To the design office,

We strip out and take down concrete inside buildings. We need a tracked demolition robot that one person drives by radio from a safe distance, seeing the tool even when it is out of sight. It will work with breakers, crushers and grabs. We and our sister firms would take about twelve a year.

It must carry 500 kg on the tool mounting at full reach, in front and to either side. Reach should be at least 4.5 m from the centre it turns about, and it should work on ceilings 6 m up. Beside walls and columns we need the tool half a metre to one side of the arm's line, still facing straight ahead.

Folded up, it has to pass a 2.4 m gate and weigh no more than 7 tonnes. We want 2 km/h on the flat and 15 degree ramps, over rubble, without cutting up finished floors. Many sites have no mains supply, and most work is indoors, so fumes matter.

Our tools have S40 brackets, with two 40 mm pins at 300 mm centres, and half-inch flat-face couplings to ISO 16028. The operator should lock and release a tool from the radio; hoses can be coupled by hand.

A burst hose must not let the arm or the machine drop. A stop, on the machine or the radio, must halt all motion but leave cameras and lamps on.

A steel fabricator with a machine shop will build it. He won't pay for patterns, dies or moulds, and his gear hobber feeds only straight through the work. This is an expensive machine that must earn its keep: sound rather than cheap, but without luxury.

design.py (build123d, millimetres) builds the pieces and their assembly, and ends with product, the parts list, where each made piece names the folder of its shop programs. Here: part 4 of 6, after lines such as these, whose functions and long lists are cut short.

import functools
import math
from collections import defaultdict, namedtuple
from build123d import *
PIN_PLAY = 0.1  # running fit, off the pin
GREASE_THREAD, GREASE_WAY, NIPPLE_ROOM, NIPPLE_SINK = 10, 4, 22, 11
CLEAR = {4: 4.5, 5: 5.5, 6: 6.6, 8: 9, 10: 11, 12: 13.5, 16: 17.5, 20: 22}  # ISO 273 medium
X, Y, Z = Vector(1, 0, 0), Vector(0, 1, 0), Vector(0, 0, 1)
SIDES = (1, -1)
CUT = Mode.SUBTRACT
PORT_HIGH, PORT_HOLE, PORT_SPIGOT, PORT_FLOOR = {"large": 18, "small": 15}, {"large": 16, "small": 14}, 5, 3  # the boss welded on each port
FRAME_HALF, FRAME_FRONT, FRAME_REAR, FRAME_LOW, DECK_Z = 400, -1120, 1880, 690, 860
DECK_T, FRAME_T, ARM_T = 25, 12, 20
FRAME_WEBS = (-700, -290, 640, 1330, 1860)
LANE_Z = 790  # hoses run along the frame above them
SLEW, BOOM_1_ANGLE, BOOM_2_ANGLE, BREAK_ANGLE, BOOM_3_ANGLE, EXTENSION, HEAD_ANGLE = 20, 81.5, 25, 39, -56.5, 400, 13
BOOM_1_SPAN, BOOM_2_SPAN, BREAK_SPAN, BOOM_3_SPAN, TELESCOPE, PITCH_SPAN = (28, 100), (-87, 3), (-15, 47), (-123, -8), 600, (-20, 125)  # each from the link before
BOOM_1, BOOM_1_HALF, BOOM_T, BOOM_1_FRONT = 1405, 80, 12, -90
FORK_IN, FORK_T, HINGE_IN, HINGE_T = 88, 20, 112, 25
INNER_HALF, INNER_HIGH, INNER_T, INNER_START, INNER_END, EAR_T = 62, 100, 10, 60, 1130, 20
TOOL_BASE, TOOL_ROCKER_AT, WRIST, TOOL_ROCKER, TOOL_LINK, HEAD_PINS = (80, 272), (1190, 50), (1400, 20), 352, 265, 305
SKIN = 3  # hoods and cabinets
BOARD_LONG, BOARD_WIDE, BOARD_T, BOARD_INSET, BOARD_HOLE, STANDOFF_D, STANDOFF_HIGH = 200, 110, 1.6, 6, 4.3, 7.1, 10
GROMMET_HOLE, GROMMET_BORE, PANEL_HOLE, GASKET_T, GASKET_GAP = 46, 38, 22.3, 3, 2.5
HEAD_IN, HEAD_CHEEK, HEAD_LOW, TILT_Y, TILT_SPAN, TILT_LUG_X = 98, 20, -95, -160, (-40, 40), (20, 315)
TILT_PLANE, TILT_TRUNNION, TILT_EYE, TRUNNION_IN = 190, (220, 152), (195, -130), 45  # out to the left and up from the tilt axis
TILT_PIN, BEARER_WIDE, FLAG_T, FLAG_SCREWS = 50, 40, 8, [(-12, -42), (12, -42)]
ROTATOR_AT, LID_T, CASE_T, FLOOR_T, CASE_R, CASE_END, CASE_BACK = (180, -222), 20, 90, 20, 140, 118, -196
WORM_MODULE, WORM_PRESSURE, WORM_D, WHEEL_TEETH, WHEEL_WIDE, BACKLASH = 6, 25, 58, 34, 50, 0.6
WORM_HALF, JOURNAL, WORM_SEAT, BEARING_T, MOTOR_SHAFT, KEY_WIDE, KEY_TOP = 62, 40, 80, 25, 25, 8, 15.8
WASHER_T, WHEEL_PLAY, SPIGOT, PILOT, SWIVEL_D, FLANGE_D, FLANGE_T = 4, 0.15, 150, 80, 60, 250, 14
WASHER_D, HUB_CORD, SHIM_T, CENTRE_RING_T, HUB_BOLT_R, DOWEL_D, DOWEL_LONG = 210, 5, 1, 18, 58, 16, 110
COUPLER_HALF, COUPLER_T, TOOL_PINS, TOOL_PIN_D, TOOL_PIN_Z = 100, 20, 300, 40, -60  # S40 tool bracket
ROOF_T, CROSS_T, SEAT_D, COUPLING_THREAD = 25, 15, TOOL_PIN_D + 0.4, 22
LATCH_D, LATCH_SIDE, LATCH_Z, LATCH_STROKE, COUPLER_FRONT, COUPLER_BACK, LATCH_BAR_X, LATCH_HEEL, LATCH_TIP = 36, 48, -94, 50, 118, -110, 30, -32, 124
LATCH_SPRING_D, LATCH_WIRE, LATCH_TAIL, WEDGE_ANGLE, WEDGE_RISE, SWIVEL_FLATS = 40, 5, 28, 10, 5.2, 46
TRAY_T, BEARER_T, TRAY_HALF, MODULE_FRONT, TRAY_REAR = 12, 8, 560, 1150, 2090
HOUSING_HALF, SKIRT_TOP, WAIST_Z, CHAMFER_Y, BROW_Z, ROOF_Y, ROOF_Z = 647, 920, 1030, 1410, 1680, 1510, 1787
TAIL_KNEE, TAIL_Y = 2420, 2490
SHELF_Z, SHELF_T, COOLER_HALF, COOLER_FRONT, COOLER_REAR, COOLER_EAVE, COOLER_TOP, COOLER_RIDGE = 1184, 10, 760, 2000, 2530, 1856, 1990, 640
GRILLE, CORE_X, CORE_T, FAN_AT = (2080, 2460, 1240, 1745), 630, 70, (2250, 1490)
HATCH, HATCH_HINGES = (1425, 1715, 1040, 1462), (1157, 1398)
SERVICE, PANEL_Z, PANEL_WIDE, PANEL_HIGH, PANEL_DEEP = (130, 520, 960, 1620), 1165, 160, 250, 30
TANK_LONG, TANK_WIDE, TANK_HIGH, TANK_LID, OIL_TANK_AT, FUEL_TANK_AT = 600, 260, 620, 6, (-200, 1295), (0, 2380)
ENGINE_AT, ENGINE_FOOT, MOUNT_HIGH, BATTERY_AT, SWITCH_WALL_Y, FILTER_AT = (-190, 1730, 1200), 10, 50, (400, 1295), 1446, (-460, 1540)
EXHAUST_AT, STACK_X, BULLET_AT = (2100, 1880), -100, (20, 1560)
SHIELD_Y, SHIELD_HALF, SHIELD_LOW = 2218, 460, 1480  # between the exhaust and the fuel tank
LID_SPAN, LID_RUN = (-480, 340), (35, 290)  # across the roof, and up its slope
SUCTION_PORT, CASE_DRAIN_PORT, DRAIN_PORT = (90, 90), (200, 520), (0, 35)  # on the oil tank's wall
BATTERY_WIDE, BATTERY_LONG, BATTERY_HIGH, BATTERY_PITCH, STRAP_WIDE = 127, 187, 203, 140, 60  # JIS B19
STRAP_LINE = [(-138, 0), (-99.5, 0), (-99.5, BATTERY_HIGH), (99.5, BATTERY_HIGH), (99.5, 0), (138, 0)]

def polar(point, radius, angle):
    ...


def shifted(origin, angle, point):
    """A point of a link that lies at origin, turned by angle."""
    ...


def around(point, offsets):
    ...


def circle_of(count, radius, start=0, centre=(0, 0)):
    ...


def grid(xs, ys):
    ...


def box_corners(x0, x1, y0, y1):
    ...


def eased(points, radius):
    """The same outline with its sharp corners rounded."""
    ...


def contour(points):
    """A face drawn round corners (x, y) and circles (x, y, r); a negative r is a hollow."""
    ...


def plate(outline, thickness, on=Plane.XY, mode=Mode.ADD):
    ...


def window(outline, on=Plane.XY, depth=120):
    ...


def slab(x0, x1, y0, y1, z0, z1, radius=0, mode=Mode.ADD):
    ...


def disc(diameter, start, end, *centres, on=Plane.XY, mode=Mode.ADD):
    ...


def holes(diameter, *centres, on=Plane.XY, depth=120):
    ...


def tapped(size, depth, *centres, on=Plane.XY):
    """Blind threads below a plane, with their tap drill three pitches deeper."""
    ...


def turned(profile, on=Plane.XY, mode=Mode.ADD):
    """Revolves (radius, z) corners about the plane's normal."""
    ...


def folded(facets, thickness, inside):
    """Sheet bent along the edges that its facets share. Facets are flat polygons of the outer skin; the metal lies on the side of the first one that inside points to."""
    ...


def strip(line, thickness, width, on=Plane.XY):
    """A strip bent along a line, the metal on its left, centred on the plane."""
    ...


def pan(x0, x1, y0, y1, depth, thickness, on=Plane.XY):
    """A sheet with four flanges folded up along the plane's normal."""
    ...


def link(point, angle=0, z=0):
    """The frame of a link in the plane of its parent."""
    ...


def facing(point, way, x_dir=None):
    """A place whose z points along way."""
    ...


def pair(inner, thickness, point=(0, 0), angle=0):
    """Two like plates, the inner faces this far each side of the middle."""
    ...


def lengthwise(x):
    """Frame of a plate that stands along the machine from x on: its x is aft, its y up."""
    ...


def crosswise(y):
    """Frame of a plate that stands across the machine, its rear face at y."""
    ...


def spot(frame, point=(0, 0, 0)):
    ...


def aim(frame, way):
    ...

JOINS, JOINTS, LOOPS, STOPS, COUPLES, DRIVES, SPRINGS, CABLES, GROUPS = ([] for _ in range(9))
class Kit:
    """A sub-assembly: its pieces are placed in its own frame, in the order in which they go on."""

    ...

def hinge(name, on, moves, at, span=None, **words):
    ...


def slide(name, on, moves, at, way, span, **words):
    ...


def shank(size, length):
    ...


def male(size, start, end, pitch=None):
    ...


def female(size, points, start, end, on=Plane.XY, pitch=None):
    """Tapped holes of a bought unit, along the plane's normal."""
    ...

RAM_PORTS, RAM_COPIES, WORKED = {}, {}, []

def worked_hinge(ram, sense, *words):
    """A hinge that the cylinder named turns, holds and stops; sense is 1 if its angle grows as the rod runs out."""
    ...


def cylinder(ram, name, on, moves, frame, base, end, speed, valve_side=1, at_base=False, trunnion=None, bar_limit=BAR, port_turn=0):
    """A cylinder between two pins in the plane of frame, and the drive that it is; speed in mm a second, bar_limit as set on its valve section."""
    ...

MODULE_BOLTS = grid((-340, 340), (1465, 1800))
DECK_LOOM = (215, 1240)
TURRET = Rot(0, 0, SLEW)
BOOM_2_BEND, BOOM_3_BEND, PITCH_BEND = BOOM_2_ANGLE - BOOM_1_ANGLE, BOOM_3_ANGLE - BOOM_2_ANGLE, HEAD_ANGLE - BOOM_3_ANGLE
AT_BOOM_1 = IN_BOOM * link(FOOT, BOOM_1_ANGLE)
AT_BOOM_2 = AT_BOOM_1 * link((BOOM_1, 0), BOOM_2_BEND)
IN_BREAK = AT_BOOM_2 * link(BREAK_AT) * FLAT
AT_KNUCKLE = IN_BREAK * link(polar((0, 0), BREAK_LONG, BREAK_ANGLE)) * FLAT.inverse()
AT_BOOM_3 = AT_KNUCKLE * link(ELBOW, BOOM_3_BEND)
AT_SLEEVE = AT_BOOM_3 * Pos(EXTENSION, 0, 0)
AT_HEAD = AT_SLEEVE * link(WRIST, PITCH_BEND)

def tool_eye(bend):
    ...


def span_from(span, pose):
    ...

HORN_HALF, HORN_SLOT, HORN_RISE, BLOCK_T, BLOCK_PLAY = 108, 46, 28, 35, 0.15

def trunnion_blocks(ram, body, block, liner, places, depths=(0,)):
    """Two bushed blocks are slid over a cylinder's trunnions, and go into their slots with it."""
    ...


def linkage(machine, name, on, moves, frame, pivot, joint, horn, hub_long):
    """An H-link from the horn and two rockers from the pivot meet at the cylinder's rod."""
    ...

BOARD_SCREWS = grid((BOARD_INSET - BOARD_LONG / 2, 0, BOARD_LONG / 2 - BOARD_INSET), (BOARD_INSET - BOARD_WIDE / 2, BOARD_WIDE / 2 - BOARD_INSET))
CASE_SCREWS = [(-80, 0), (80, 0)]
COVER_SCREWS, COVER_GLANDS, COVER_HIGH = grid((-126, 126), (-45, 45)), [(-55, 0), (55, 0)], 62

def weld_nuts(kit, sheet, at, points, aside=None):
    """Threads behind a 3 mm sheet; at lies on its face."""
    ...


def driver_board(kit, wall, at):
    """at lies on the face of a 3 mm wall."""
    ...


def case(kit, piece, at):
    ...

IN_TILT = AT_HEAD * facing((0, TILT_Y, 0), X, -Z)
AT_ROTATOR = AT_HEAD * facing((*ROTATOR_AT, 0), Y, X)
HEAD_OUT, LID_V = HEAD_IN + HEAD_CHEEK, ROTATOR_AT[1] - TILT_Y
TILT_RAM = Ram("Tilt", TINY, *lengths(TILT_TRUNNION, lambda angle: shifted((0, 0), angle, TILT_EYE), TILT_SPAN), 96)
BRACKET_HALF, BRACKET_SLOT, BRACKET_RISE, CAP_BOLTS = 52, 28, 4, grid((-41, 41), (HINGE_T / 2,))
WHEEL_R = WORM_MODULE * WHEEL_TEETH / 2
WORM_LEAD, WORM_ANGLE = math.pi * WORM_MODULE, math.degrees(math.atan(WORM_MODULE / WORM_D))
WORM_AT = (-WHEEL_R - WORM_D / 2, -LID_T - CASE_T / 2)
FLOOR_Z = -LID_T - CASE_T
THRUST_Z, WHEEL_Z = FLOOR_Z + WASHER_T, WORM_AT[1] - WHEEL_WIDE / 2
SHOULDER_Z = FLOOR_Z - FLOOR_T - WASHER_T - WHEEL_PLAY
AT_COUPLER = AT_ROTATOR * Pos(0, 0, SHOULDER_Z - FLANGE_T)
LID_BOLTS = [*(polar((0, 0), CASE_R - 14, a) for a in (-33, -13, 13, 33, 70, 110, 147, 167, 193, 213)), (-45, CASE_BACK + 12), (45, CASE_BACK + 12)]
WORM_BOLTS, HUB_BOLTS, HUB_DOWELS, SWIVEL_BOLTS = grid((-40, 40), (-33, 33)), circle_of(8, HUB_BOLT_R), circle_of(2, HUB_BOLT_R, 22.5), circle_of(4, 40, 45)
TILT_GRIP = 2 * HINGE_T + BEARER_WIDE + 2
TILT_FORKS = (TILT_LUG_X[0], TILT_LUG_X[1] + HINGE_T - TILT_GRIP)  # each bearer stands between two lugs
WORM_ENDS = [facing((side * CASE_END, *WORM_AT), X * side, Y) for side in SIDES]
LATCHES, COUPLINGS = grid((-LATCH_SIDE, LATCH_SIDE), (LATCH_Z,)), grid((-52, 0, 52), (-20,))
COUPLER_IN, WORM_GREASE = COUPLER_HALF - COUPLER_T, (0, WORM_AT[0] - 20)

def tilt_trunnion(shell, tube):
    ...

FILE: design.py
def make_coupler_front():
    with BuildPart() as part:
        slab(-COUPLER_IN, COUPLER_IN, -133, -2, 0, COUPLER_T)
        holes(LATCH_D, *LATCHES)
        holes(22, (0, LATCH_Z))
        holes(COUPLING_THREAD, *COUPLINGS)
    return part.part


def make_coupler_back():
    with BuildPart() as part:
        slab(-COUPLER_IN, COUPLER_IN, -128, -ROOF_T, 0, CROSS_T)
        holes(CLEAR[10], (0, LATCH_Z))
    return part.part


def make_latch_guide():
    with BuildPart() as part:
        slab(-COUPLER_IN, COUPLER_IN, -124, -66, 0, INNER_T)
        holes(LATCH_D, *LATCHES)
        window([(0, LATCH_Z, 13), (0, -140, 13)])
    return part.part


def make_latch_bar():
    with BuildPart() as part:
        slab(-75, 75, LATCH_Z - 26, LATCH_Z + 26, 0, CROSS_T, 6)
        holes(LATCH_D, *LATCHES)
        holes(CLEAR[10], (0, LATCH_Z))
        holes(CLEAR[8], *((x, CROSS_T / 2) for x, _ in LATCHES), on=Plane.XZ.offset(-LATCH_Z))
    return part.part


def latch_blank():
    r, tail = (LATCH_D - PIN_PLAY) / 2, LATCH_TAIL / 2
    return [(0, COUPLER_BACK + 3), (tail - 1, COUPLER_BACK + 3), (tail, COUPLER_BACK + 4), (tail, LATCH_HEEL), (r, LATCH_HEEL), (r, LATCH_TIP - 2), (r - 2, LATCH_TIP), (0, LATCH_TIP)]


def wedge_height(run):
    """The flat of a latch bolt above its axis, this far behind its tip."""
    return LATCH_D / 2 - WEDGE_RISE + run * math.tan(math.radians(WEDGE_ANGLE))


def make_latch_bolt():
    """Its tail guides the spring. Its flat locks itself under the tool's pin, with 3 mm of rise left for wear."""
    with BuildPart() as part:
        turned(latch_blank())
        window([(wedge_height(-5), LATCH_TIP + 5), (wedge_height(40), LATCH_TIP - 40), (LATCH_D, LATCH_TIP - 40), (LATCH_D, LATCH_TIP + 5)], Plane.YZ)
        holes(8, (0, LATCH_BAR_X + CROSS_T / 2), on=Plane.XZ)
    return part.part


def make_latch_spring():
    with BuildPart() as part:
        disc(LATCH_SPRING_D, 0, LATCH_HEEL - COUPLER_BACK)
        holes(LATCH_SPRING_D - 2 * LATCH_WIRE)
    return part.part


def make_lock_barrel():
    with BuildPart() as part:
        turned([(0, COUPLER_BACK), (22, COUPLER_BACK), (22, LATCH_BAR_X - 14), (10.05, LATCH_BAR_X - 14), (10.05, 0), (16, 0), (16, -LATCH_STROKE - 20), (0, -LATCH_STROKE - 20)])
        tapped(10, 18, on=Plane(facing((0, 0, COUPLER_BACK), -Z)))
    return part.part


def make_lock_rod():
    with BuildPart() as part:
        turned([(0, -LATCH_STROKE - 20), (15.95, -LATCH_STROKE - 20), (15.95, -LATCH_STROKE), (10, -LATCH_STROKE), (10, LATCH_BAR_X), (0, LATCH_BAR_X)])
        tapped(10, 18, on=Plane.XY.offset(LATCH_BAR_X))
    return part.part


def make_quick_coupling():
    r = COUPLING_THREAD / 2
    with BuildPart() as part:
        plate(circle_of(6, 17), 10)
        turned([(0, -COUPLER_T - 4), (9, -COUPLER_T - 4), (9, -COUPLER_T), (r, -COUPLER_T), (r, 10), (16, 10), (16, 38), (14.5, 40), (8, 40), (8, 36), (0, 36)])
        holes(12)
    return part.part

def rotator():
    kit, in_tilt = Kit("rotator", "rotator", AT_ROTATOR), AT_ROTATOR.inverse() * IN_TILT
    housing = kit.put("Rotator case")
    floor = kit.put("Rotator floor", Pos(0, 0, FLOOR_Z - FLOOR_T), -Z, 40, weld=housing)
    kit.put(f"Bush {SPIGOT}x{FLOOR_T}", Pos(0, 0, FLOOR_Z - FLOOR_T), -Z, 40, press=floor)
    kit.put("Wear washer", Pos(0, 0, FLOOR_Z), Z, 120)
    kit.put("Thrust ring", Pos(0, 0, THRUST_Z), Z, 120, "coupler")
    inward = lambda end, depth: end * facing((0, 0, -depth), -Z, X)
    front, rear = WORM_ENDS
    worm = kit.put("Worm", facing((0, *WORM_AT), X, Y), X, 250, "worm")
    for end, side in zip(WORM_ENDS, SIDES):
        kit.put("Worm washer", inward(end, BEARING_T), X * side, 70, "worm")
        kit.put("Worm bearing cup", inward(end, 0), X * side, 40, press=housing)
        kit.put("Worm bearing cone", inward(end, 0), body="worm", beside=True, press=worm)
    kit.put("Worm cover", rear, -X, 40)
    motor, shaft = kit.unit([("Rotator motor", None), ("Rotator motor shaft", "worm")], front, X, 80)
    for end in WORM_ENDS:
        kit.screws("Socket screw M10x30", end * Pos(0, 0, BOOM_T), WORM_BOLTS, 40)
    ports = front * facing((0, 40, 85), Y, X)
    kit.put("Motor valve", ports, Z, 60)
    kit.screws("Socket screw M8x45", ports * Pos(0, 0, 34), [(-20, 0), (20, 0)])
    wheel = kit.put("Worm wheel", Pos(0, 0, WHEEL_Z), Z, 100, "coupler")
    kit.steps[-1].update(lead=round(2 * math.pi * WHEEL_R / math.tan(math.radians(WORM_ANGLE)), 1), at=spot(AT_ROTATOR))
    kit.put("Centre ring", Pos(0, 0, WHEEL_Z + WHEEL_WIDE), Z, 40, "coupler")
    kit.put("Hub shim", Pos(0, 0, THRUST_Z - SHIM_T), -Z, 40, "coupler")
    washer = kit.put("Wear washer", Pos(0, 0, FLOOR_Z - FLOOR_T - WASHER_T), -Z, 40)
    kit.put("Hub seal", Pos(0, 0, (FLOOR_Z - FLOOR_T + SHOULDER_Z) / 2), -Z, 40, press=washer)
    kit.put("Rotator hub", Pos(0, 0, SHOULDER_Z), -Z, 80, "coupler")

    lid = Kit("rotator lid", "rotator", AT_ROTATOR)
    top = lid.put("Rotator lid", Pos(0, 0, -LID_T))
    for x, step in grid(TILT_FORKS, (0, TILT_GRIP - HINGE_T)):
        lid.put("Tilt lug", in_tilt * Pos(0, 0, x + step), Z, 60, weld=top)
    at_eye = in_tilt * Pos(0, 0, TILT_PLANE)
    for at, eye_at, side in zip(pair(34, FORK_T), pair(24, 34, TILT_EYE), SIDES):
        lug = lid.put("Tilt eye lug", at_eye * at, -Z, 60, weld=top)
        eye_boss = lid.put("Boss 30x34", at_eye * eye_at, X * side, 60, weld=lug)
    lid.collar("tilt eye", at_eye * link(TILT_EYE, -45) * Rot(180, 0, 0), 30, 116, eye_boss)
    kit.fit(lid, Z, 120)
    kit.screws("Socket screw M12x40", Location(), LID_BOLTS, 50)
    kit.put("Grease nipple", Pos(*WORM_GREASE), Z, 25)
    kit.put("Swivel stem", Location(), Z, 180)
    kit.put("Swivel sleeve", body="coupler", beside=True)
    kit.screws("Socket screw M6x20", Pos(0, 0, 8), SWIVEL_BOLTS)
    hinge("worm", "rotator", "worm", AT_ROTATOR * front)
    hinge("rotation", "rotator", "coupler", AT_ROTATOR)
    COUPLES.append({"follows": "worm", "drive": "rotation", "ratio": -WHEEL_TEETH, "between": [worm, wheel]})
    DRIVES.append({"joint": "rotation", "by": [motor, shaft], "rated": 3500, "peak": 4000, "speed": 48})  # needs 240 of the motor's 360 N m; the worm and the shut valve hold the load
    return kit


def coupler(machine):
    """Springs shut the two latch bolts under the tool's front pin, and a cylinder draws them back."""
    kit = Kit("coupler", "coupler", AT_COUPLER)
    roof = kit.put("Coupler roof", Pos(0, 0, -ROOF_T))
    sides = [kit.put("Coupler side", crosswise(y), Y * side, 40, weld=roof) for y, side in ((COUPLER_HALF, 1), (-COUPLER_IN, -1))]
    for piece, x in (("Coupler back", COUPLER_BACK - CROSS_T), ("Latch guide", LATCH_BAR_X - 12), ("Coupler front", COUPLER_FRONT - COUPLER_T)):
        kit.put(piece, lengthwise(x), -Z, 150, weld=sides)
    kit.screws("Quick coupling", lengthwise(COUPLER_FRONT), COUPLINGS)
    machine.fit(kit, -Z, 100)
    for k, point in enumerate(HUB_DOWELS):  # they carry the torque from the wheel to the coupler
        machine.put("Hub dowel", AT_COUPLER * link(point, z=-ROOF_T), aim(AT_COUPLER, -Z), 230, "coupler", beside=k > 0, press="Rotator hub-1")
    machine.screws("Socket screw M16x150", AT_COUPLER * facing((0, 0, -ROOF_T), -Z, X), HUB_BOLTS, 260, "coupler")
    along = lambda x, y=0, way=1: AT_COUPLER * facing((x, y, LATCH_Z), X * way, Y)
    ahead, below = Vector(aim(AT_COUPLER, X)), aim(AT_COUPLER, -Z)
    shell, stem = machine.unit([("Lock barrel", "coupler"), ("Lock rod", "latch")], along(0), below, 80)
    machine.screws("Socket screw M10x30", along(COUPLER_BACK - CROSS_T, way=-1), [(0, 0)], 40, "coupler")
    machine.put("Latch bar", AT_COUPLER * lengthwise(LATCH_BAR_X), below, 80, "latch")
    machine.screws("Socket screw M10x30", along(LATCH_BAR_X + CROSS_T), [(0, 0)], 140, "latch")
    for y, _ in LATCHES:
        spring = machine.put("Latch spring", along(COUPLER_BACK, y), below, 80, "coupler")
        machine.put("Latch bolt", along(0, y), ahead, 250, "latch")
        SPRINGS.append({"copy": spring, "from": ["coupler", spot(along(COUPLER_BACK, y))], "to": ["latch", spot(along(LATCH_HEEL, y))]})
    machine.screws("Button screw M8x40", AT_COUPLER * facing((LATCH_BAR_X + CROSS_T / 2, 0, LATCH_Z - 26), -Z, Y), [(y, 0) for y, _ in LATCHES], 60, "latch")
    slide("latch", "coupler", "latch", along(0), Z, (0, LATCH_STROKE))
    STOPS.extend({"joint": "latch", "at": at, "between": [stem, shell]} for at in (0, LATCH_STROKE))
    DRIVES.append({"joint": "latch", "by": [shell, stem], "rated": 10000, "peak": 13000, "speed": 40})


def head(machine):
    kit, in_tilt = Kit("tilt yoke", "head", AT_HEAD), AT_HEAD.inverse() * IN_TILT
    floor = kit.put("Head floor", facing((0, HEAD_LOW, 0), Y, X))
    places = [in_tilt * Pos(0, 0, x + HINGE_T + 1) for x in TILT_FORKS]
    bearers = [kit.put("Tilt bearer", at, -X * side, 40, weld=floor) for at, side in zip(places, SIDES)]
    cheeks = kit.both("Head cheek", pair(HEAD_IN, HEAD_CHEEK), weld=[floor, *bearers])
    for name, x in (("wrist", 0), ("head link", HEAD_PINS)):
        kit.collar(name, link((x, 0), 90), 50, 2 * (HEAD_OUT + 6), kit.bosses((x, 0), 50, HEAD_IN, HEAD_OUT + 6, cheeks)[0])
    at_trunnion = in_tilt * link(TILT_TRUNNION, z=TILT_PLANE)
    seats = [at_trunnion * at for at in pair(TRUNNION_IN, HINGE_T)]
    for at in seats:
        kit.put("Trunnion bracket", at, -Z, 40, weld=cheeks[1])
    for at, bearer, side in zip(places, bearers, SIDES):
        kit.put(f"Bush {TILT_PIN}x{BEARER_WIDE}", at, -X * side, 60, press=bearer)
    machine.fit(kit, -Y, 200)
    machine.pin("wrist")
    worked_hinge("tool", -1, "tool pitch", "sleeve", "head", AT_HEAD, span_from(PITCH_SPAN, PITCH_BEND))
    linkage(machine, "Tool", "sleeve", "head", AT_SLEEVE, TOOL_ROCKER_AT, tool_eye(PITCH_BEND), polar(WRIST, HEAD_PINS, PITCH_BEND), 2 * HEAD_IN - 2)
    machine.pin("head link", "Pin handle")

    machine.fit(rotator(), -Z, 200)
    for x, turn in ((TILT_FORKS[0] - FLAG_T, 0), (TILT_FORKS[1] + TILT_GRIP + FLAG_T, 180)):
        flagged = Kit(f"tilt pin {turn}", "rotator", IN_TILT * Pos(0, 0, x) * Rot(0, turn, 0))
        flagged.put("Pin flag", way=-Z, travel=20, weld=flagged.put("Tilt pin"))
        flagged.put("Grease nipple", facing((0, 0, NIPPLE_SINK), -Z, X), -Z, 25)
        machine.fit(flagged, -Z, 110)
        machine.screws("Button screw M8x16", flagged.frame * Rot(0, 180, 0), FLAG_SCREWS, 35, "rotator")
    worked_hinge("tilt", -1, "tilt", "head", "rotator", IN_TILT, TILT_SPAN)
    ram = cylinder(TILT_RAM, "tilt", "head", "rotator", IN_TILT * Pos(0, 0, TILT_PLANE), TILT_TRUNNION, TILT_EYE, 100, at_base=True, trunnion=tilt_trunnion)
    trunnion_blocks(ram, "head", "Trunnion cap", f"Bush 30x{HINGE_T}", [AT_HEAD * at for at in seats])
    machine.fit(ram, Vector(aim(ram.frame.inverse() * IN_TILT, X)), 200)
    for at in seats:
        machine.screws("Socket screw M10x55", AT_HEAD * at * Plane.YZ.offset(BRACKET_RISE + BLOCK_T).location, CAP_BOLTS, 70, "head")
    machine.pin("tilt eye")
    coupler(machine)


# ---------------------------------------------------------------- power module
TRAY_Z = DECK_Z + BEARER_T
TRAY_TOP, SHELF_TOP = TRAY_Z + TRAY_T, SHELF_Z + SHELF_T
TAIL_WAIST = (2378, WAIST_Z)
TAIL_KNEE_Z = SKIRT_TOP + (WAIST_Z - SKIRT_TOP) * (TAIL_KNEE - TRAY_REAR) / (TAIL_WAIST[0] - TRAY_REAR)
CHAMFER_TOP = BROW_Z + (ROOF_Z - BROW_Z) * (CHAMFER_Y - MODULE_FRONT) / (ROOF_Y - MODULE_FRONT)
SKIRT_SCREWS, SHELF_SCREWS = grid((1220, 1480, 1740, 2000), (TRAY_TOP + 16,)), grid((2050, 2265, 2480), (SHELF_TOP + 15,))
SERVICE_SCREWS = grid(SERVICE[:2], [SERVICE[2] + k * (SERVICE[3] - SERVICE[2]) / 3 for k in range(4)])
CHAMFER_WAY = Vector(HOUSING_HALF - TRAY_HALF, CHAMFER_Y - MODULE_FRONT, 0)
ON_CHAMFER = facing(Vector(TRAY_HALF, MODULE_FRONT, PANEL_Z) + CHAMFER_WAY * 0.55, CHAMFER_WAY.cross(Z), CHAMFER_WAY)
CONTROLS = {"Stop button": [(-5, -75)], "Pilot lamp": [(0, 35), (45, 35)], "Key switch": [(15, -15)], "Selector switch": [(-45, 35), (30, 85)]}
PANEL_SCREWS = grid((-60, 60), (-105, 105))
HATCH_LOCK = (HATCH[0] + 18, 1170)
CORE_SCREWS, FAN_SCREWS = grid((CORE_X + 50,), (1420, 1590, 1690)), circle_of(4, 225, 45)
TANK_BOLTS, TANK_PORTS, TANK_THREAD = grid((-TANK_LONG / 2 - 22, TANK_LONG / 2 + 22), (-80, 80)), grid((-220, -80, 80, 220), (0,)), 36
ENGINE_MOUNTS, PUMP_BOLTS = grid((60, 600), (-205, 205)), [(-73, 0), (73, 0)]  # SAE B flange
ENGINE_LOW = TRAY_TOP + MOUNT_HIGH - ENGINE_AT[2]
STRAP_BOLTS, FILTER_BOLTS, EXHAUST_BOLTS, STALK_SCREWS = [(0, -122), (0, 122)], [(-55, 0), (55, 0)], grid((-180, 180), (-35, 35)), [(-25, 0), (25, 0)]
SWITCH_WALL = crosswise(SWITCH_WALL_Y - SKIN)
SWITCH_BOARD, SWITCH_FUSES, SWITCH_CONTACTOR = (325, 1520), (325, 1380), (325, 1250)
ON_SLOPE = facing((0, MODULE_FRONT, BROW_Z), X.cross(Vector(0, ROOF_Y - MODULE_FRONT, ROOF_Z - BROW_Z)), X) * Pos(0, 0, SKIN)
ROOF_LID_SCREWS = grid((LID_SPAN[0] + 16, sum(LID_SPAN) / 2, LID_SPAN[1] - 16), (LID_RUN[0] + 14, LID_RUN[1] - 14))
TANK_BACK, TANK_END = facing((0, -TANK_WIDE / 2, 0), -Y, X), facing((TANK_LONG / 2, 0, 0), X, Y)
REAR_CAMERA = facing((0, COOLER_REAR, 1880), Y, -X)
HOOD_LINE = [(COOLER_HALF, SHELF_Z), (COOLER_HALF, COOLER_EAVE), (COOLER_RIDGE, COOLER_TOP), (-COOLER_RIDGE, COOLER_TOP), (-COOLER_HALF, COOLER_EAVE), (-COOLER_HALF, SHELF_Z)]


def on_side(side, x):
    """The outer face of a side wall: its x runs to the viewer's right, its y up."""
    return facing((side * x, 0, 0), X * side, Y * side)


def make_tray():
    with BuildPart() as part:
        slab(-TRAY_HALF, TRAY_HALF, MODULE_FRONT, TRAY_REAR, 0, TRAY_T)
        holes(CLEAR[16], *MODULE_BOLTS)
        holes(130, DECK_LOOM)
        holes(10, *around(OIL_TANK_AT, TANK_BOLTS), *around(BATTERY_AT, STRAP_BOLTS), *around(FILTER_AT, FILTER_BOLTS))
        holes(12, *around(ENGINE_AT, ENGINE_MOUNTS))
    return part.part


def make_tray_bearer():
    with BuildPart() as part:
        slab(-35, 35, MODULE_FRONT + 20, FRAME_REAR, 0, BEARER_T)
        holes(CLEAR[16], *((0, y) for x, y in MODULE_BOLTS if x > 0))
    return part.part


def make_tray_rail():
    with BuildPart() as part:
        slab(MODULE_FRONT + 10, TRAY_REAR - 10, TRAY_TOP, TRAY_TOP + 32, 0, FRAME_T)
        holes(8, *SKIRT_SCREWS)
    return part.part


def make_switch_wall():
    with BuildPart() as part:
        left, right, top = SERVICE[0] + 10, SERVICE[1], SERVICE[3]
        strip([(right, SWITCH_WALL_Y - 50), (right, SWITCH_WALL_Y), (left, SWITCH_WALL_Y), (left, SWITCH_WALL_Y - 50)], SKIN, top - TRAY_TOP, Plane.XY.offset((top + TRAY_TOP) / 2))
        wall = Plane(SWITCH_WALL)
        holes(STANDOFF_D, *around(SWITCH_BOARD, BOARD_SCREWS), on=wall)
        holes(CLEAR[6], *around(SWITCH_FUSES, CASE_SCREWS), *around(SWITCH_CONTACTOR, CASE_SCREWS), *around(SWITCH_BOARD, COVER_SCREWS), on=wall)
        window([(200, 960, 45), (250, 960, 45)], wall)
    return part.part


def make_housing_front():
    with BuildPart() as part:
        edge = lambda s: [(s * TRAY_HALF, MODULE_FRONT, SKIRT_TOP + 6), (s * TRAY_HALF, MODULE_FRONT, BROW_Z)]
        foot = [(s * (TRAY_HALF - 12), MODULE_FRONT, TRAY_Z) for s in (-1, 1)]
        wings = [[*edge(s), (s * HOUSING_HALF, CHAMFER_Y, CHAMFER_TOP), (s * HOUSING_HALF, CHAMFER_Y, WAIST_Z)] for s in SIDES]
        folded([[*foot, *edge(1), *edge(-1)[::-1]], *wings], SKIN, -Y)
        front = Plane(crosswise(MODULE_FRONT))
        window(eased(box_corners(SERVICE[0] + 16, SERVICE[1] - 16, SERVICE[2] + 10, SERVICE[3] - 10), 12), front, 10)
        holes(CLEAR[6], *SERVICE_SCREWS, on=front, depth=10)
        window(eased(box_corners(SKIN - PANEL_WIDE / 2, PANEL_WIDE / 2 - SKIN, SKIN - PANEL_HIGH / 2, PANEL_HIGH / 2 - SKIN), 10), Plane(ON_CHAMFER), 10)
    return part.part


def make_service_cover():
    with BuildPart() as part:
        slab(SERVICE[0] - 16, SERVICE[1] + 16, SERVICE[2] - 16, SERVICE[3] + 16, 0, SKIN, 10)
        holes(CLEAR[6], *SERVICE_SCREWS)
    return part.part


def hatch_outline(inset):
    y0, y1, z0, z1 = (v + inset * s for v, s in zip(HATCH, (1, -1, 1, -1)))
    return [(y0, z0 + 40), (y0 + 50, z0), (y1 - 70, z0), (y1, z0 + 70), (y1, z1 - 40), (y1 - 45, z1), (y0 + 85, z1), (y0, z1 - 150)]


def housing_side(side):
    wall = [(CHAMFER_Y, WAIST_Z), TAIL_WAIST, (TAIL_KNEE, TAIL_KNEE_Z), (TAIL_Y, SHELF_Z), (COOLER_FRONT, SHELF_Z), (COOLER_FRONT, ROOF_Z), (ROOF_Y, ROOF_Z), (CHAMFER_Y, CHAMFER_TOP)]
    wall = [(side * HOUSING_HALF, y, z) for y, z in wall]
    skirt = [(side * TRAY_HALF, y, z) for y, z in box_corners(MODULE_FRONT + 14, TRAY_REAR, TRAY_Z, SKIRT_TOP)]
    with BuildPart() as part:
        folded([wall, [*wall[:2], *skirt[2:]], skirt], SKIN, X * side)
        holes(CLEAR[8], *SKIRT_SCREWS, on=Plane(lengthwise(side * TRAY_HALF)), depth=6)
        window(eased(hatch_outline(32), 10), Plane(lengthwise(side * HOUSING_HALF)), 6)
        holes(CLEAR[6], HATCH_LOCK, on=Plane(lengthwise(side * HOUSING_HALF)), depth=6)
    return part.part


def make_left_housing_side():
    return housing_side(1)


def make_right_housing_side():
    return housing_side(-1)


def make_hatch():
    with BuildPart() as part:
        plate(eased(hatch_outline(0), 8), SKIN)
        holes(CLEAR[6], HATCH_LOCK)
    return part.part


def make_hatch_hinge():
    with BuildPart() as part:
        slab(-30, 0, -30, 30, SKIN, 2 * SKIN)
        slab(6, 32, -30, 30, 0, SKIN)
        disc(14, -30, 30, (5, 8), on=Plane.XZ)
    return part.part


def make_housing_roof():
    with BuildPart() as part:
        ridge = [(s * HOUSING_HALF, ROOF_Y, ROOF_Z) for s in SIDES]
        slope = lambda s: [(s * HOUSING_HALF, CHAMFER_Y, CHAMFER_TOP), (s * TRAY_HALF, MODULE_FRONT, BROW_Z)]
        folded([[*ridge, *((-s * HOUSING_HALF, COOLER_FRONT, ROOF_Z) for s in SIDES)], [*ridge, *slope(-1), *slope(1)[::-1]]], SKIN, Z)
        top = Plane.XY.offset(ROOF_Z)
        window(eased(box_corners(ENGINE_AT[0] + 50, ENGINE_AT[0] + 590, ENGINE_AT[1] - 110, ENGINE_AT[1] + 110), 30), top, 10)
        holes(CLEAR[6], *around(BULLET_AT, STALK_SCREWS), on=top, depth=10)
        holes(10, BULLET_AT, on=top, depth=10)
        window(eased(box_corners(LID_SPAN[0] + 10, LID_SPAN[1] - 10, LID_RUN[0] + 30, LID_RUN[1] - 30), 20), Plane(ON_SLOPE), 10)
        holes(CLEAR[6], *ROOF_LID_SCREWS, on=Plane(ON_SLOPE), depth=10)
    return part.part


def make_roof_lid():
    """Over the oil tank: for the filler, and for drawing the return filter and the heater."""
    with BuildPart() as part:
        slab(*LID_SPAN, *LID_RUN, 0, SKIN, 10)
        holes(CLEAR[6], *ROOF_LID_SCREWS)
    return part.part


def make_housing_tail():
    with BuildPart() as part:
        row = lambda half, y, z: [(s * half, y, z) for s in SIDES]
        hem, heel, waist = row(TRAY_HALF, TRAY_REAR, TRAY_Z), row(TRAY_HALF, TRAY_REAR, SKIRT_TOP), row(HOUSING_HALF, *TAIL_WAIST)
        bend, top = row(HOUSING_HALF, TAIL_KNEE, TAIL_KNEE_Z), row(HOUSING_HALF, TAIL_Y, SHELF_Z)
        folded([[*heel, waist[1], *bend[::-1], waist[0]], [*bend, *top[::-1]], [*heel, *hem[::-1]]], SKIN, -Z)
    return part.part


def make_control_panel():
    with BuildPart() as part:
        pan(-PANEL_WIDE / 2, PANEL_WIDE / 2, -PANEL_HIGH / 2, PANEL_HIGH / 2, PANEL_DEEP, SKIN)
        window(eased([(-64, -60), (-30, -96), (30, -96), (64, -60), (64, 74), (41, 104), (-30, 104), (-64, 70)], 6))
        holes(CLEAR[6], *PANEL_SCREWS)
    return part.part


def make_control_plate():
    with BuildPart() as part:
        x, y = PANEL_WIDE / 2 - 10, PANEL_HIGH / 2 - 10
        slab(-x, x, -y, y, 0, SKIN, 6)
        holes(PANEL_HOLE, *(p for points in CONTROLS.values() for p in points))
        holes(CLEAR[6], *PANEL_SCREWS)
    return part.part


def control(profile):
    """A device for a 22 mm panel hole, IEC 60947-5-1."""
    with BuildPart() as part:
        turned([(0, -42), (9, -42), (9, -16), (11, -16), (11, 0), (14.5, 0), (14.5, 6), *profile])
    return part.part


def control_thread():
    return [male(22, (0, 0, 0), (0, 0, -16), 1.5)]


def make_stop_button():
    return control([(11, 6), (11, 18), (22, 20), (22, 28), (14, 33), (0, 34)])


def make_pilot_lamp():
    return control([(12, 6), (11, 13), (0, 15)])


def make_key_switch():
    return control([(10, 6), (10, 18), (3, 18), (3, 14), (0, 14)])


def make_selector_switch():
    return control([(7, 8), (4, 24), (0, 25)])


def make_panel_nut():
    with BuildPart() as part:
        plate(circle_of(6, 16), 7)
        holes(22)
    return part.part


def make_shelf():
    with BuildPart() as part:
        slab(SKIN - COOLER_HALF, COOLER_HALF - SKIN, COOLER_FRONT, COOLER_REAR - SKIN, 0, SHELF_T)
        holes(10, *around(FUEL_TANK_AT, TANK_BOLTS))
    return part.part


def make_shelf_rail():
    with BuildPart() as part:
        slab(COOLER_FRONT + 10, COOLER_REAR - 10, SHELF_TOP, SHELF_TOP + 30, 0, INNER_T)
        holes(8, *SHELF_SCREWS)
    return part.part


def make_cooler_hood():
    with BuildPart() as part:
        strip(HOOD_LINE, SKIN, COOLER_REAR - COOLER_FRONT - SKIN, Plane(crosswise((COOLER_REAR + COOLER_FRONT - SKIN) / 2)))
        window(eased(box_corners(*GRILLE), 10), Plane.YZ, COOLER_HALF + 1)
        holes(CLEAR[8], *SHELF_SCREWS, on=Plane.YZ, depth=COOLER_HALF + 1)
        holes(CLEAR[8], *around((0, EXHAUST_AT[0]), EXHAUST_BOLTS), on=Plane.XY.offset(COOLER_TOP), depth=10)
        holes(72, shifted(FUEL_TANK_AT, 0, TANK_PORTS[-1]), on=Plane.XY.offset(COOLER_TOP), depth=10)  # fuel filler
        holes(80, (STACK_X, EXHAUST_AT[0]), on=Plane.XY.offset(COOLER_TOP), depth=10)
    return part.part


def make_cooler_hood_front():
    with BuildPart() as part:
        wall = HOUSING_HALF + SKIN + 1
        half = [(wall, SHELF_Z), (wall, ROOF_Z + SKIN + 1)]
        plate([*HOOD_LINE, *((-x, z) for x, z in half), *half[::-1]], SKIN)
        holes(CLEAR[8], *CORE_SCREWS, *((-x, z) for x, z in CORE_SCREWS))
    return part.part


def make_cooler_hood_back():
    with BuildPart() as part:
        plate(HOOD_LINE, SKIN)
        for x, z in grid((-520, 520), range(1300, 1751, 45)):  # air inlet
            window([(x - 110, z, 5), (x + 110, z, 5)])
        holes(CLEAR[8], *CORE_SCREWS, *((-x, z) for x, z in CORE_SCREWS))
        holes(CLEAR[6], *around((0, REAR_CAMERA.position.Z), STALK_SCREWS))
        holes(10, (0, REAR_CAMERA.position.Z))
    return part.part


def make_heat_shield():
    with BuildPart() as part:
        high = COOLER_TOP - SKIN - SHIELD_LOW
        strip([(SHIELD_HALF, SHIELD_Y - 40), (SHIELD_HALF, SHIELD_Y), (-SHIELD_HALF, SHIELD_Y), (-SHIELD_HALF, SHIELD_Y - 40)], SKIN, high, Plane.XY.offset(SHIELD_LOW + high / 2))
    return part.part


def make_core_spacer():
    with BuildPart() as part:
        disc(25, 0, COOLER_REAR - SKIN - (2 * FAN_AT[0] - COOLER_FRONT))
        holes(CLEAR[8])
    return part.part


def make_grille():
    with BuildPart() as part:
        y0, y1, z0, z1 = GRILLE
        wide, high = (y1 - y0 + 5) / 4, (z1 - z0 + 5) / 7
        slab(y0 - 14, y1 + 14, z0 - 14, z1 + 14, 0, SKIN)
        extrude([contour(box_corners(y0 + i * wide, y0 + (i + 1) * wide - 5, z0 + k * high, z0 + (k + 1) * high - 5)) for i in range(4) for k in range(7)], SKIN, dir=Z, mode=CUT)
    return part.part


def core_edges():
    half = FAN_AT[0] - COOLER_FRONT
    return [(Plane(facing((side * half, 0, 0), X * side, Y * side)), [(side * (z - FAN_AT[1]), x - CORE_X) for x, z in CORE_SCREWS]) for side in SIDES]


def core():
    """A finned core between two tanks; z points out of the hood."""
    half = FAN_AT[0] - COOLER_FRONT
    with BuildPart() as part:
        slab(-half, half, -265, 275, 0, CORE_T)
        extrude([Pos(0, y, CORE_T - 3) * contour(box_corners(40 - half, half - 40, -4, 4)) for y in (*range(-240, -175, 20), *range(-140, 141, 20), *range(180, 250, 20))], 3, dir=Z, mode=CUT)
        tapped(8, 16, *FAN_SCREWS, on=Plane.XY.offset(CORE_T))
        for edge, points in core_edges():
            tapped(8, 16, *points, on=edge)
    return part.part


def core_threads():
    return female(8, FAN_SCREWS, CORE_T, CORE_T - 16) + [thread for edge, points in core_edges() for thread in female(8, points, 0, -16, edge)]


def make_oil_cooler():
    return core()


def make_radiator():
    return core()


def make_fan():
    with BuildPart() as part:
        turned([(196, 0), (210, 0), (204, 40), (196, 40)])
        turned([(0, 4), (78, 4), (78, 44), (66, 50), (0, 50)])
        for angle in range(0, 360, 45):  # struts of the guard
            plate([shifted((0, 0), angle, p) for p in box_corners(70, 200, -4, 4)], 6, Plane.XY.offset(34))
        for radius in (105, 135, 165):
            turned(box_corners(radius, radius + 5, 35, 39))
        for angle in range(0, 360, 72):  # blades
            plate([shifted((0, 0), angle, p) for p in ((70, -22), (182, -55), (188, 30), (70, 22))], 4, Plane.XY.offset(14))
        for point in FAN_SCREWS:
            plate([(*point, 12), (point[0] * 0.93, point[1] * 0.93, 12)], 6)
        holes(CLEAR[8], *FAN_SCREWS)
    return part.part


def make_exhaust_filter():
    with BuildPart() as part:
        drop = COOLER_TOP - SKIN - EXHAUST_AT[1]
        disc(170, -270, 270, (0, -drop), on=Plane.YZ)
        for x in (-180, 180):
            slab(x - 15, x + 15, -50, 50, -drop, 0)
        disc(50, -drop - 130, -drop, (220, 0))
        disc(55, -drop, 80, (STACK_X, 0))  # the stack stands out of the roof to take a hose
        disc(50, -drop, 80, (STACK_X, 0), mode=CUT)
        tapped(8, 14, *EXHAUST_BOLTS)
    return part.part


def tank_wrap():
    x, y = TANK_LONG / 2, TANK_WIDE / 2
    strip([(SKIN + 0.1 - x, -y), (x, -y), (x, y)], SKIN, TANK_HIGH - SKIN, Plane.XY.offset((TANK_HIGH + SKIN) / 2))


def make_tank_wrap():
    with BuildPart() as part:
        tank_wrap()
    return part.part


def make_ported_tank_wrap():
    with BuildPart() as part:
        tank_wrap()
        holes(44.4, SUCTION_PORT, on=Plane(TANK_BACK), depth=10)
        holes(PORT_HOLE["large"], CASE_DRAIN_PORT, on=Plane(TANK_BACK), depth=10)
        holes(PORT_HOLE["large"], DRAIN_PORT, on=Plane(TANK_END), depth=10)
    return part.part


def make_suction_cock():
    with BuildPart() as part:
        turned([(19, -SKIN), (22, -SKIN), (22, 0), (28, 0), (28, 15), (36, 20), (36, 58), (25, 62), (25, 86), (19, 86)])
        slab(-8, 8, 30, 48, 31, 47)
        slab(-8, 8, 44, 48, 31, 86)  # lever
    return part.part


def make_drain_plug():
    with BuildPart() as part:
        plate(circle_of(6, 27 / math.sqrt(3)), 8)
        shank(22, 12)
    return part.part


def make_tank_bottom():
    with BuildPart() as part:
        slab(-TANK_LONG / 2, TANK_LONG / 2, -TANK_WIDE / 2, TANK_WIDE / 2, 0, SKIN)
    return part.part


def make_tank_lid():
    with BuildPart() as part:
        slab(-TANK_LONG / 2 - 4, TANK_LONG / 2 + 4, -TANK_WIDE / 2 - 4, TANK_WIDE / 2 + 4, 0, TANK_LID)
        holes(TANK_THREAD, *TANK_PORTS)
    return part.part


def make_tank_foot():
    with BuildPart() as part:
        slab(-TANK_LONG / 2 - 40, TANK_LONG / 2 + 40, -20, 20, 0, BEARER_T, 8)
        holes(CLEAR[10], *((x, 0) for x, y in TANK_BOLTS if y > 0))
    return part.part


def tank_fitting(head, high, dip, long, bore=0):
    with BuildPart() as part:
        turned([(bore / 2, -long), (dip / 2, -long), (dip / 2, -12), (TANK_THREAD / 2, -12), (TANK_THREAD / 2, 0), (head / 2, 0), (head / 2, high - 4), (head / 2 - 4, high), (bore / 2, high)])
    return part.part


def tank_thread():
    return [male(TANK_THREAD, (0, 0, 0), (0, 0, -12), 1.5)]


def make_filler_cap():
    return tank_fitting(72, 50, 30, 70)


def make_fuel_filler():
    return tank_fitting(64, 190, 30, 70)


def make_dip_pipe():
    return tank_fitting(48, 30, 32, TANK_HIGH - 40, 26)


def make_return_filter():
    return tank_fitting(115, 110, 32, 300)


def make_oil_heater():
    return tank_fitting(60, 55, 28, TANK_HIGH - 60)


def make_oil_sender():
    return tank_fitting(52, 24, 24, TANK_HIGH / 2)


def make_fuel_sender():
    return tank_fitting(52, 24, 24, TANK_HIGH - 30)


def make_engine():
    """The crankshaft lies along x."""
    with BuildPart() as part:
        plate([(-105, -235), (105, -235), (165, -40), (165, 60), (125, 200), (125, 500), (-125, 500), (-125, 200), (-165, 60), (-165, -40)], 600, Plane.YZ.offset(20))
        plate(eased(box_corners(-90, 90, 480, 630), 30), 500, Plane.YZ.offset(70))  # rocker cover
        turned([(51, -90), (105, -90), (205, -30), (205, 20), (0, 20), (0, -30), (51, -30)], Plane.YZ)
        disc(150, 620, 655, on=Plane.YZ)
        disc(125, 470, 640, (-180, 300), on=Plane.YZ)  # alternator
        disc(100, 20, 240, (200, 70), on=Plane.YZ)  # starter
        disc(150, 90, 430, (185, 440), on=Plane.YZ)  # air filter
        disc(64, 110, 520, (-145, 440), on=Plane.YZ)  # exhaust manifold
        for x in {x for x, _ in ENGINE_MOUNTS}:
            slab(x - 35, x + 35, -240, 240, ENGINE_LOW, ENGINE_LOW + ENGINE_FOOT)
            slab(x - 35, x + 35, -150, 150, ENGINE_LOW, -100)
        holes(CLEAR[12], *ENGINE_MOUNTS, on=Plane.XY.offset(ENGINE_LOW), depth=20)
        tapped(12, 24, *PUMP_BOLTS, on=Plane(facing((-90, 0, 0), -X, Y)))
    return part.part


def make_engine_mount():
    with BuildPart() as part:
        turned([(0, -12), (6, -12), (6, 0), (37.5, 0), (37.5, 4), (32, MOUNT_HIGH / 2), (37.5, MOUNT_HIGH - 4), (37.5, MOUNT_HIGH), (6, MOUNT_HIGH), (6, MOUNT_HIGH + 26), (0, MOUNT_HIGH + 26)])
    return part.part


def make_pump():
    with BuildPart() as part:
        plate([(-73, 0, 16), (0, -8, 54), (73, 0, 16), (0, 8, 54)], 14)
        turned([(0, -45), (11, -45), (11, -9), (50.8, -9), (50.8, 50), (0, 50)])
        slab(-60, 60, -82, 82, 50, 215, 35)
        slab(-35, 35, -125, 0, 110, 200, 6)  # regulator
        holes(CLEAR[12], *PUMP_BOLTS, depth=14)
    return part.part


def make_pressure_filter():
    with BuildPart() as part:
        slab(-72, 72, -40, 40, 0, 10, 10)
        turned([(0, 10), (38, 10), (38, 80), (44, 84), (44, 270), (30, 290), (0, 290)])
        holes(CLEAR[10], *FILTER_BOLTS)
    return part.part


def make_battery():
    with BuildPart() as part:
        slab(-BATTERY_WIDE / 2, BATTERY_WIDE / 2, -BATTERY_LONG / 2, BATTERY_LONG / 2, 0, BATTERY_HIGH, 6)
        disc(14, BATTERY_HIGH, BATTERY_HIGH + 22, (-30, -65), (-30, 65))
    return part.part


def make_battery_stop():
    with BuildPart() as part:
        slab(-TRAY_T / 2, TRAY_T / 2, -45, 45, 0, TRAY_T)
    return part.part


def make_battery_strap():
    with BuildPart() as part:
        strip(STRAP_LINE, SKIN, STRAP_WIDE, Plane.YZ)
        holes(CLEAR[10], *STRAP_BOLTS, depth=10)
    return part.part


def make_camera_stalk():
    with BuildPart() as part:
        slab(-36, 36, -16, 16, 0, 5, 8)
        plate([(-9, 5), (9, 5), (-41, 125), (-59, 125)], 18, Plane.YZ.offset(-9))
        disc(10, 125, 137, (0, -50))
        holes(CLEAR[6], *STALK_SCREWS)
    return part.part


def make_bullet_camera():
    with BuildPart() as part:
        turned([(0, -95), (30, -95), (38, -80), (38, 80), (42, 80), (42, 105), (34, 105), (34, 92), (14, 92), (14, 96), (0, 96)], Plane.XZ.shift_origin((0, 0, 45)))
        disc(24, 0, 14)
        disc(8, -130, -90, (0, 62), on=Plane.XZ)  # aerial of its radio link
        tapped(10, 14, on=Plane(facing((0, 0, 0), -Z)))
    return part.part


def bullet_camera(kit, at):
    kit.put("Camera stalk", at, aim(at, Z), 40)
    kit.screws("Button screw M6x16", at * Pos(0, 0, 5), STALK_SCREWS, 40)
    kit.put("Bullet camera", at * Pos(0, -50, 125), aim(at, Z), 40)


def tank(machine, name, at, fittings, ported=False):
    kit = Kit(name, "frame", at * Pos(0, 0, BEARER_T))
    bottom = kit.put("Tank bottom")
    first = kit.put("Tank wrap", travel=40, weld=bottom)
    turn = Rot(0, 0, 180)
    second = kit.put("Ported tank wrap" if ported else "Tank wrap", turn, Z, TANK_HIGH, weld=[bottom, first])
    kit.put("Tank lid", Pos(0, 0, TANK_HIGH), Z, 40, weld=[first, second])
    for y in sorted({y for _, y in TANK_BOLTS}):
        kit.put("Tank foot", Pos(0, y, -BEARER_T), -Z, 40, weld=bottom)
    if ported:  # the pump draws from under the oil's level
        kit.put("Suction cock", turn * TANK_BACK * link(SUCTION_PORT), Y, 30, weld=second)
        kit.put("Port boss large", turn * TANK_BACK * link(CASE_DRAIN_PORT), Y, 30, weld=second)
        kit.put("Port boss large", turn * TANK_END * link(DRAIN_PORT), -X, 30, weld=second)
        kit.put("Drain plug", turn * TANK_END * link(DRAIN_PORT, z=PORT_HIGH["large"]), -X, 30)
    for piece, point in zip(fittings, TANK_PORTS):
        kit.put(piece, Pos(*point, TANK_HIGH + TANK_LID), Z, TANK_HIGH)
    machine.fit(kit, Z, 800)
    machine.screws("Bolt M10x20", kit.frame, TANK_BOLTS, 40)

def power_module(machine):
    kit = Kit("tray", "frame", Location())
    tray = kit.put("Tray", Pos(0, 0, TRAY_Z))
    for x, side in ((TRAY_HALF - FRAME_T, 1), (-TRAY_HALF, -1)):
        kit.put("Tray bearer", Pos(side * MODULE_BOLTS[-1][0], 0, DECK_Z), -Z, 40, weld=tray)
        kit.put("Tray rail", lengthwise(x), Z, 40, weld=tray)
    wall = kit.put("Switch wall", Location(), Z, 40, weld=tray)
    weld_nuts(kit, wall, SWITCH_WALL, around(SWITCH_FUSES, CASE_SCREWS) + around(SWITCH_CONTACTOR, CASE_SCREWS) + around(SWITCH_BOARD, COVER_SCREWS))
    for k in (-1, 0, 1):
        kit.put("Battery stop", link(BATTERY_AT, z=TRAY_TOP) * Pos(k * BATTERY_PITCH, 0, 0), Z, 40, weld=tray)
    machine.fit(kit, Z, 200)
    floor = Pos(0, 0, TRAY_TOP)
    machine.screws("Bolt M16x40", floor, MODULE_BOLTS)
    for side in SIDES:
        machine.put("Battery", floor * link(BATTERY_AT, 90 + 90 * side) * Pos(-BATTERY_PITCH / 2, 0, 0), -Y, 300)
    machine.put("Battery strap", floor * link(BATTERY_AT), Z, 800)
    machine.screws("Bolt M10x16", floor * link(BATTERY_AT, z=SKIN), STRAP_BOLTS, 25)
    driver_board(machine, wall, SWITCH_WALL * link(SWITCH_BOARD))
    machine.put("Driver cover", SWITCH_WALL * link(SWITCH_BOARD), -Y, 80)
    machine.screws("Button screw M6x16", SWITCH_WALL * link(SWITCH_BOARD, z=5), COVER_SCREWS, 25)
    case(machine, "Fuse box", SWITCH_WALL * link(SWITCH_FUSES))
    case(machine, "Stop contactor", SWITCH_WALL * link(SWITCH_CONTACTOR))
    tank(machine, "oil tank", floor * link(OIL_TANK_AT), ("Oil sender", "Return filter", "Oil heater", "Filler cap"), ported=True)
    machine.screws("Engine mount", floor * link(ENGINE_AT), ENGINE_MOUNTS)
    kit = Kit("engine and pump", "frame", Pos(*ENGINE_AT))
    kit.put("Engine")
    kit.put("Pump", facing((-90, 0, 0), -X, Y), -X, 80)
    kit.screws("Bolt M12x30", facing((-104, 0, 0), -X, Y), PUMP_BOLTS)
    machine.fit(kit, Z, 1000)
    for side, points in ((-1, ENGINE_MOUNTS[:2]), (1, ENGINE_MOUNTS[2:])):
        machine.screws("Nut M12", floor * link(ENGINE_AT, z=MOUNT_HIGH + ENGINE_FOOT), points, 30, aside=X * side * 600)
    machine.put("Pressure filter", floor * link(FILTER_AT), Z, 100)
    machine.screws("Bolt M10x20", floor * link(FILTER_AT, z=10), FILTER_BOLTS)

    kit = Kit("housing", "frame", Location())
    front = kit.put("Housing front")
    weld_nuts(kit, front, crosswise(MODULE_FRONT - SKIN), SERVICE_SCREWS)
    sides = [kit.put(f"{hand} housing side", Location(), X * side, 60, weld=front) for hand, side in zip(("Left", "Right"), SIDES)]
    for side, wall in zip(SIDES, sides):
        weld_nuts(kit, wall, on_side(side, HOUSING_HALF + SKIN), [(side * HATCH_LOCK[0], HATCH_LOCK[1])])
    roof, stalk = kit.put("Housing roof", Location(), Z, 60, weld=[front, *sides]), Pos(*BULLET_AT, ROOF_Z + SKIN)
    weld_nuts(kit, roof, stalk, STALK_SCREWS)
    weld_nuts(kit, roof, ON_SLOPE, ROOF_LID_SCREWS)
    tail = kit.put("Housing tail", Location(), Y - Z, 60, weld=sides)
    shelf = kit.put("Shelf", Pos(0, 0, SHELF_Z), Y, 600, weld=[tail, *sides])
    for side, wall in zip(SIDES, sides):
        kit.put("Shelf rail", lengthwise(side * (COOLER_HALF - SKIN - INNER_T / 2) - INNER_T / 2), Z, 40, weld=shelf)
        skin = on_side(side, HOUSING_HALF + SKIN)
        door = kit.put("Hatch", lengthwise(side * (HOUSING_HALF + 1.5 * SKIN) - SKIN / 2), X * side, 40)
        for z in HATCH_HINGES:
            kit.put("Hatch hinge", skin * link((side * (HATCH[1] + 1), z), 90 - 90 * side), X * side, 40, weld=[door, wall])
        kit.screws("Button screw M6x12", skin * Pos(0, 0, SKIN), [(side * HATCH_LOCK[0], HATCH_LOCK[1])], 40)
    recess = ON_CHAMFER * Pos(0, 0, -PANEL_DEEP)
    face = recess * Pos(0, 0, SKIN)
    pocket = Kit("control panel", "frame", Location())
    weld_nuts(pocket, pocket.put("Control panel", recess, weld=front), face, PANEL_SCREWS)
    kit.fit(pocket, [Vector(aim(recess, -Z * 220)), -Z * 500])
    fascia = Kit("controls", "frame", face)
    fascia.put("Control plate")
    for piece, points in CONTROLS.items():
        fascia.screws(piece, Pos(0, 0, SKIN), points)
    fascia.screws("Panel nut", Rot(180, 0, 0), [(x, -y) for points in CONTROLS.values() for x, y in points], 60)
    kit.fit(fascia, Z, 90)
    kit.screws("Button screw M6x12", face * Pos(0, 0, SKIN), PANEL_SCREWS, 45)
    bullet_camera(kit, stalk)
    machine.fit(kit, Z, 1100)
    for side in SIDES:
        machine.screws("Button screw M8x12", on_side(side, TRAY_HALF + SKIN), [(side * y, z) for y, z in SKIRT_SCREWS], 40)
    machine.put("Roof lid", ON_SLOPE, aim(ON_SLOPE, Z), 30)
    machine.screws("Button screw M6x12", ON_SLOPE * Pos(0, 0, SKIN), ROOF_LID_SCREWS, 30)
    machine.put("Service cover", crosswise(MODULE_FRONT - SKIN), -Y, 30)
    machine.screws("Button screw M6x12", crosswise(MODULE_FRONT - 2 * SKIN), SERVICE_SCREWS, 30)
    tank(machine, "fuel tank", Pos(*FUEL_TANK_AT, SHELF_TOP), ("Dip pipe", "Dip pipe", "Fuel sender", "Fuel filler"))

    kit = Kit("cooler hood", "frame", Location())
    shell = kit.put("Cooler hood")
    kit.put("Cooler hood front", crosswise(COOLER_FRONT), -Y, 40, weld=shell)
    weld_nuts(kit, kit.put("Cooler hood back", crosswise(COOLER_REAR), Y, 40, weld=shell), REAR_CAMERA, STALK_SCREWS)
    kit.put("Heat shield", Location(), -Z, 820, weld=shell)
    for side, piece in zip(SIDES, ("Oil cooler", "Radiator")):
        kit.put("Grille", lengthwise(side * (COOLER_HALF - 1.5 * SKIN) - SKIN / 2), -X * side, 40, weld=shell)
        block = Kit(piece.lower(), "frame", on_side(side, CORE_X) * Pos(side * FAN_AT[0], FAN_AT[1], 0))
        block.put(piece)
        block.put("Fan", Pos(0, 0, CORE_T), Z, 40)
        block.screws("Button screw M8x16", Pos(0, 0, CORE_T + 6), FAN_SCREWS)
        kit.fit(block, -Y, 620)
        kit.screws("Button screw M8x16", crosswise(COOLER_FRONT - SKIN), [(side * x, z) for x, z in CORE_SCREWS])
        for k, (x, z) in enumerate(CORE_SCREWS):
            kit.put("Core spacer", crosswise(COOLER_REAR - SKIN) * Pos(side * x, z, 0), -X * side, 100, beside=k > 0)
        kit.screws("Button screw M8x40", facing((0, COOLER_REAR, 0), Y, -X), [(-side * x, z) for x, z in CORE_SCREWS])
    kit.put("Exhaust filter", Pos(0, EXHAUST_AT[0], COOLER_TOP - SKIN), -Z, 900)
    kit.screws("Button screw M8x16", Pos(0, EXHAUST_AT[0], COOLER_TOP), EXHAUST_BOLTS)
    bullet_camera(kit, REAR_CAMERA)
    machine.fit(kit, Z, 1000)
    for side in SIDES:
        machine.screws("Button screw M8x12", on_side(side, COOLER_HALF), [(side * y, z) for y, z in SHELF_SCREWS], 40)


# ---------------------------------------------------------------- hoses and cables
HOSE, WRAP, LOOM, LAGGING = "black rubber", "#e6a817 plastic", "#202022 plastic", "blackened steel"
FRAMES = {"frame": Location(), "turret": TURRET, "boom 1": AT_BOOM_1, "boom 2": AT_BOOM_2, "break box": IN_BREAK * link((0, 0), BREAK_ANGLE), "knuckle": AT_KNUCKLE,
          "boom 3": AT_BOOM_3, "sleeve": AT_SLEEVE, "head": AT_HEAD, "rotator": AT_ROTATOR, "coupler": AT_COUPLER}


def on(body, *points, frame=None):
    """Points of a line that ride on one body, in that body's frame."""
    return [(body, Vector(spot(frame or FRAMES[body], p))) for p in points]


def port(ram, *points):
    """Points by a cylinder's holding valve: x toward the rod, y off the barrel."""
    return on(ram + " barrel", *points, frame=RAM_PORTS[ram])


def line(diameter, finish, way):
    ends = [way[0][1], *(p for _, p in way), way[-1][1]]
    leg = lambda a, b: (b - a).normalized() if a != b else Vector()
    through = [[body, [round(v, 1) for v in p], [round(v, 3) for v in (leg(a, p) + leg(p, b)).normalized()]] for (body, p), a, b in zip(way, ends, ends[2:])]
    CABLES.append({"d": diameter, "finish": finish, "through": through})


def nudged(way, shift):
    return [(body, p + Vector(*shift)) for body, p in way]


def both_ways(diameter, way, apart=Z):
    """The two hoses of a drive that works both ways, side by side."""
    for side in SIDES:
        line(diameter, HOSE, nudged(way, apart * side * diameter / 2))


def wrapped(diameter, before, within, after, hose=20, apart=X):
    for side in SIDES:
        line(hose, HOSE, nudged(before, apart * side * hose / 2) + within + nudged(after, apart * side * hose / 2))
    CABLES.append({"d": diameter, "finish": WRAP, "through": CABLES[-1]["through"][len(before):len(before + within)]})


def along_frame(x, start, end, rise=0):
    """Through the windows of the frame's webs, from one y to another."""
    ys = [y - FRAME_T / 2 for y in FRAME_WEBS if min(start, end) < y < max(start, end)]
    return on("frame", *((x, y, LANE_Z + rise) for y in (start, *sorted(ys, reverse=start > end), end)))


def to_chassis_valve(side, shift, rise):
    return on("frame", (side * 340 + shift, -1060, 775 + rise), (side * 340 + shift, -1150, 775 + rise), (side * 315 + shift, -1205, 800 + rise), (side * 225, -1180, 835 + rise))


def down_the_loom_hole(shift, x):
    return on("frame", (x, 1500, 955), (x, SWITCH_WALL_Y, 960), (DECK_LOOM[0] + shift, 1330, 955), (DECK_LOOM[0] + shift, DECK_LOOM[1], 860), (250 + shift / 2, 1130, 770))
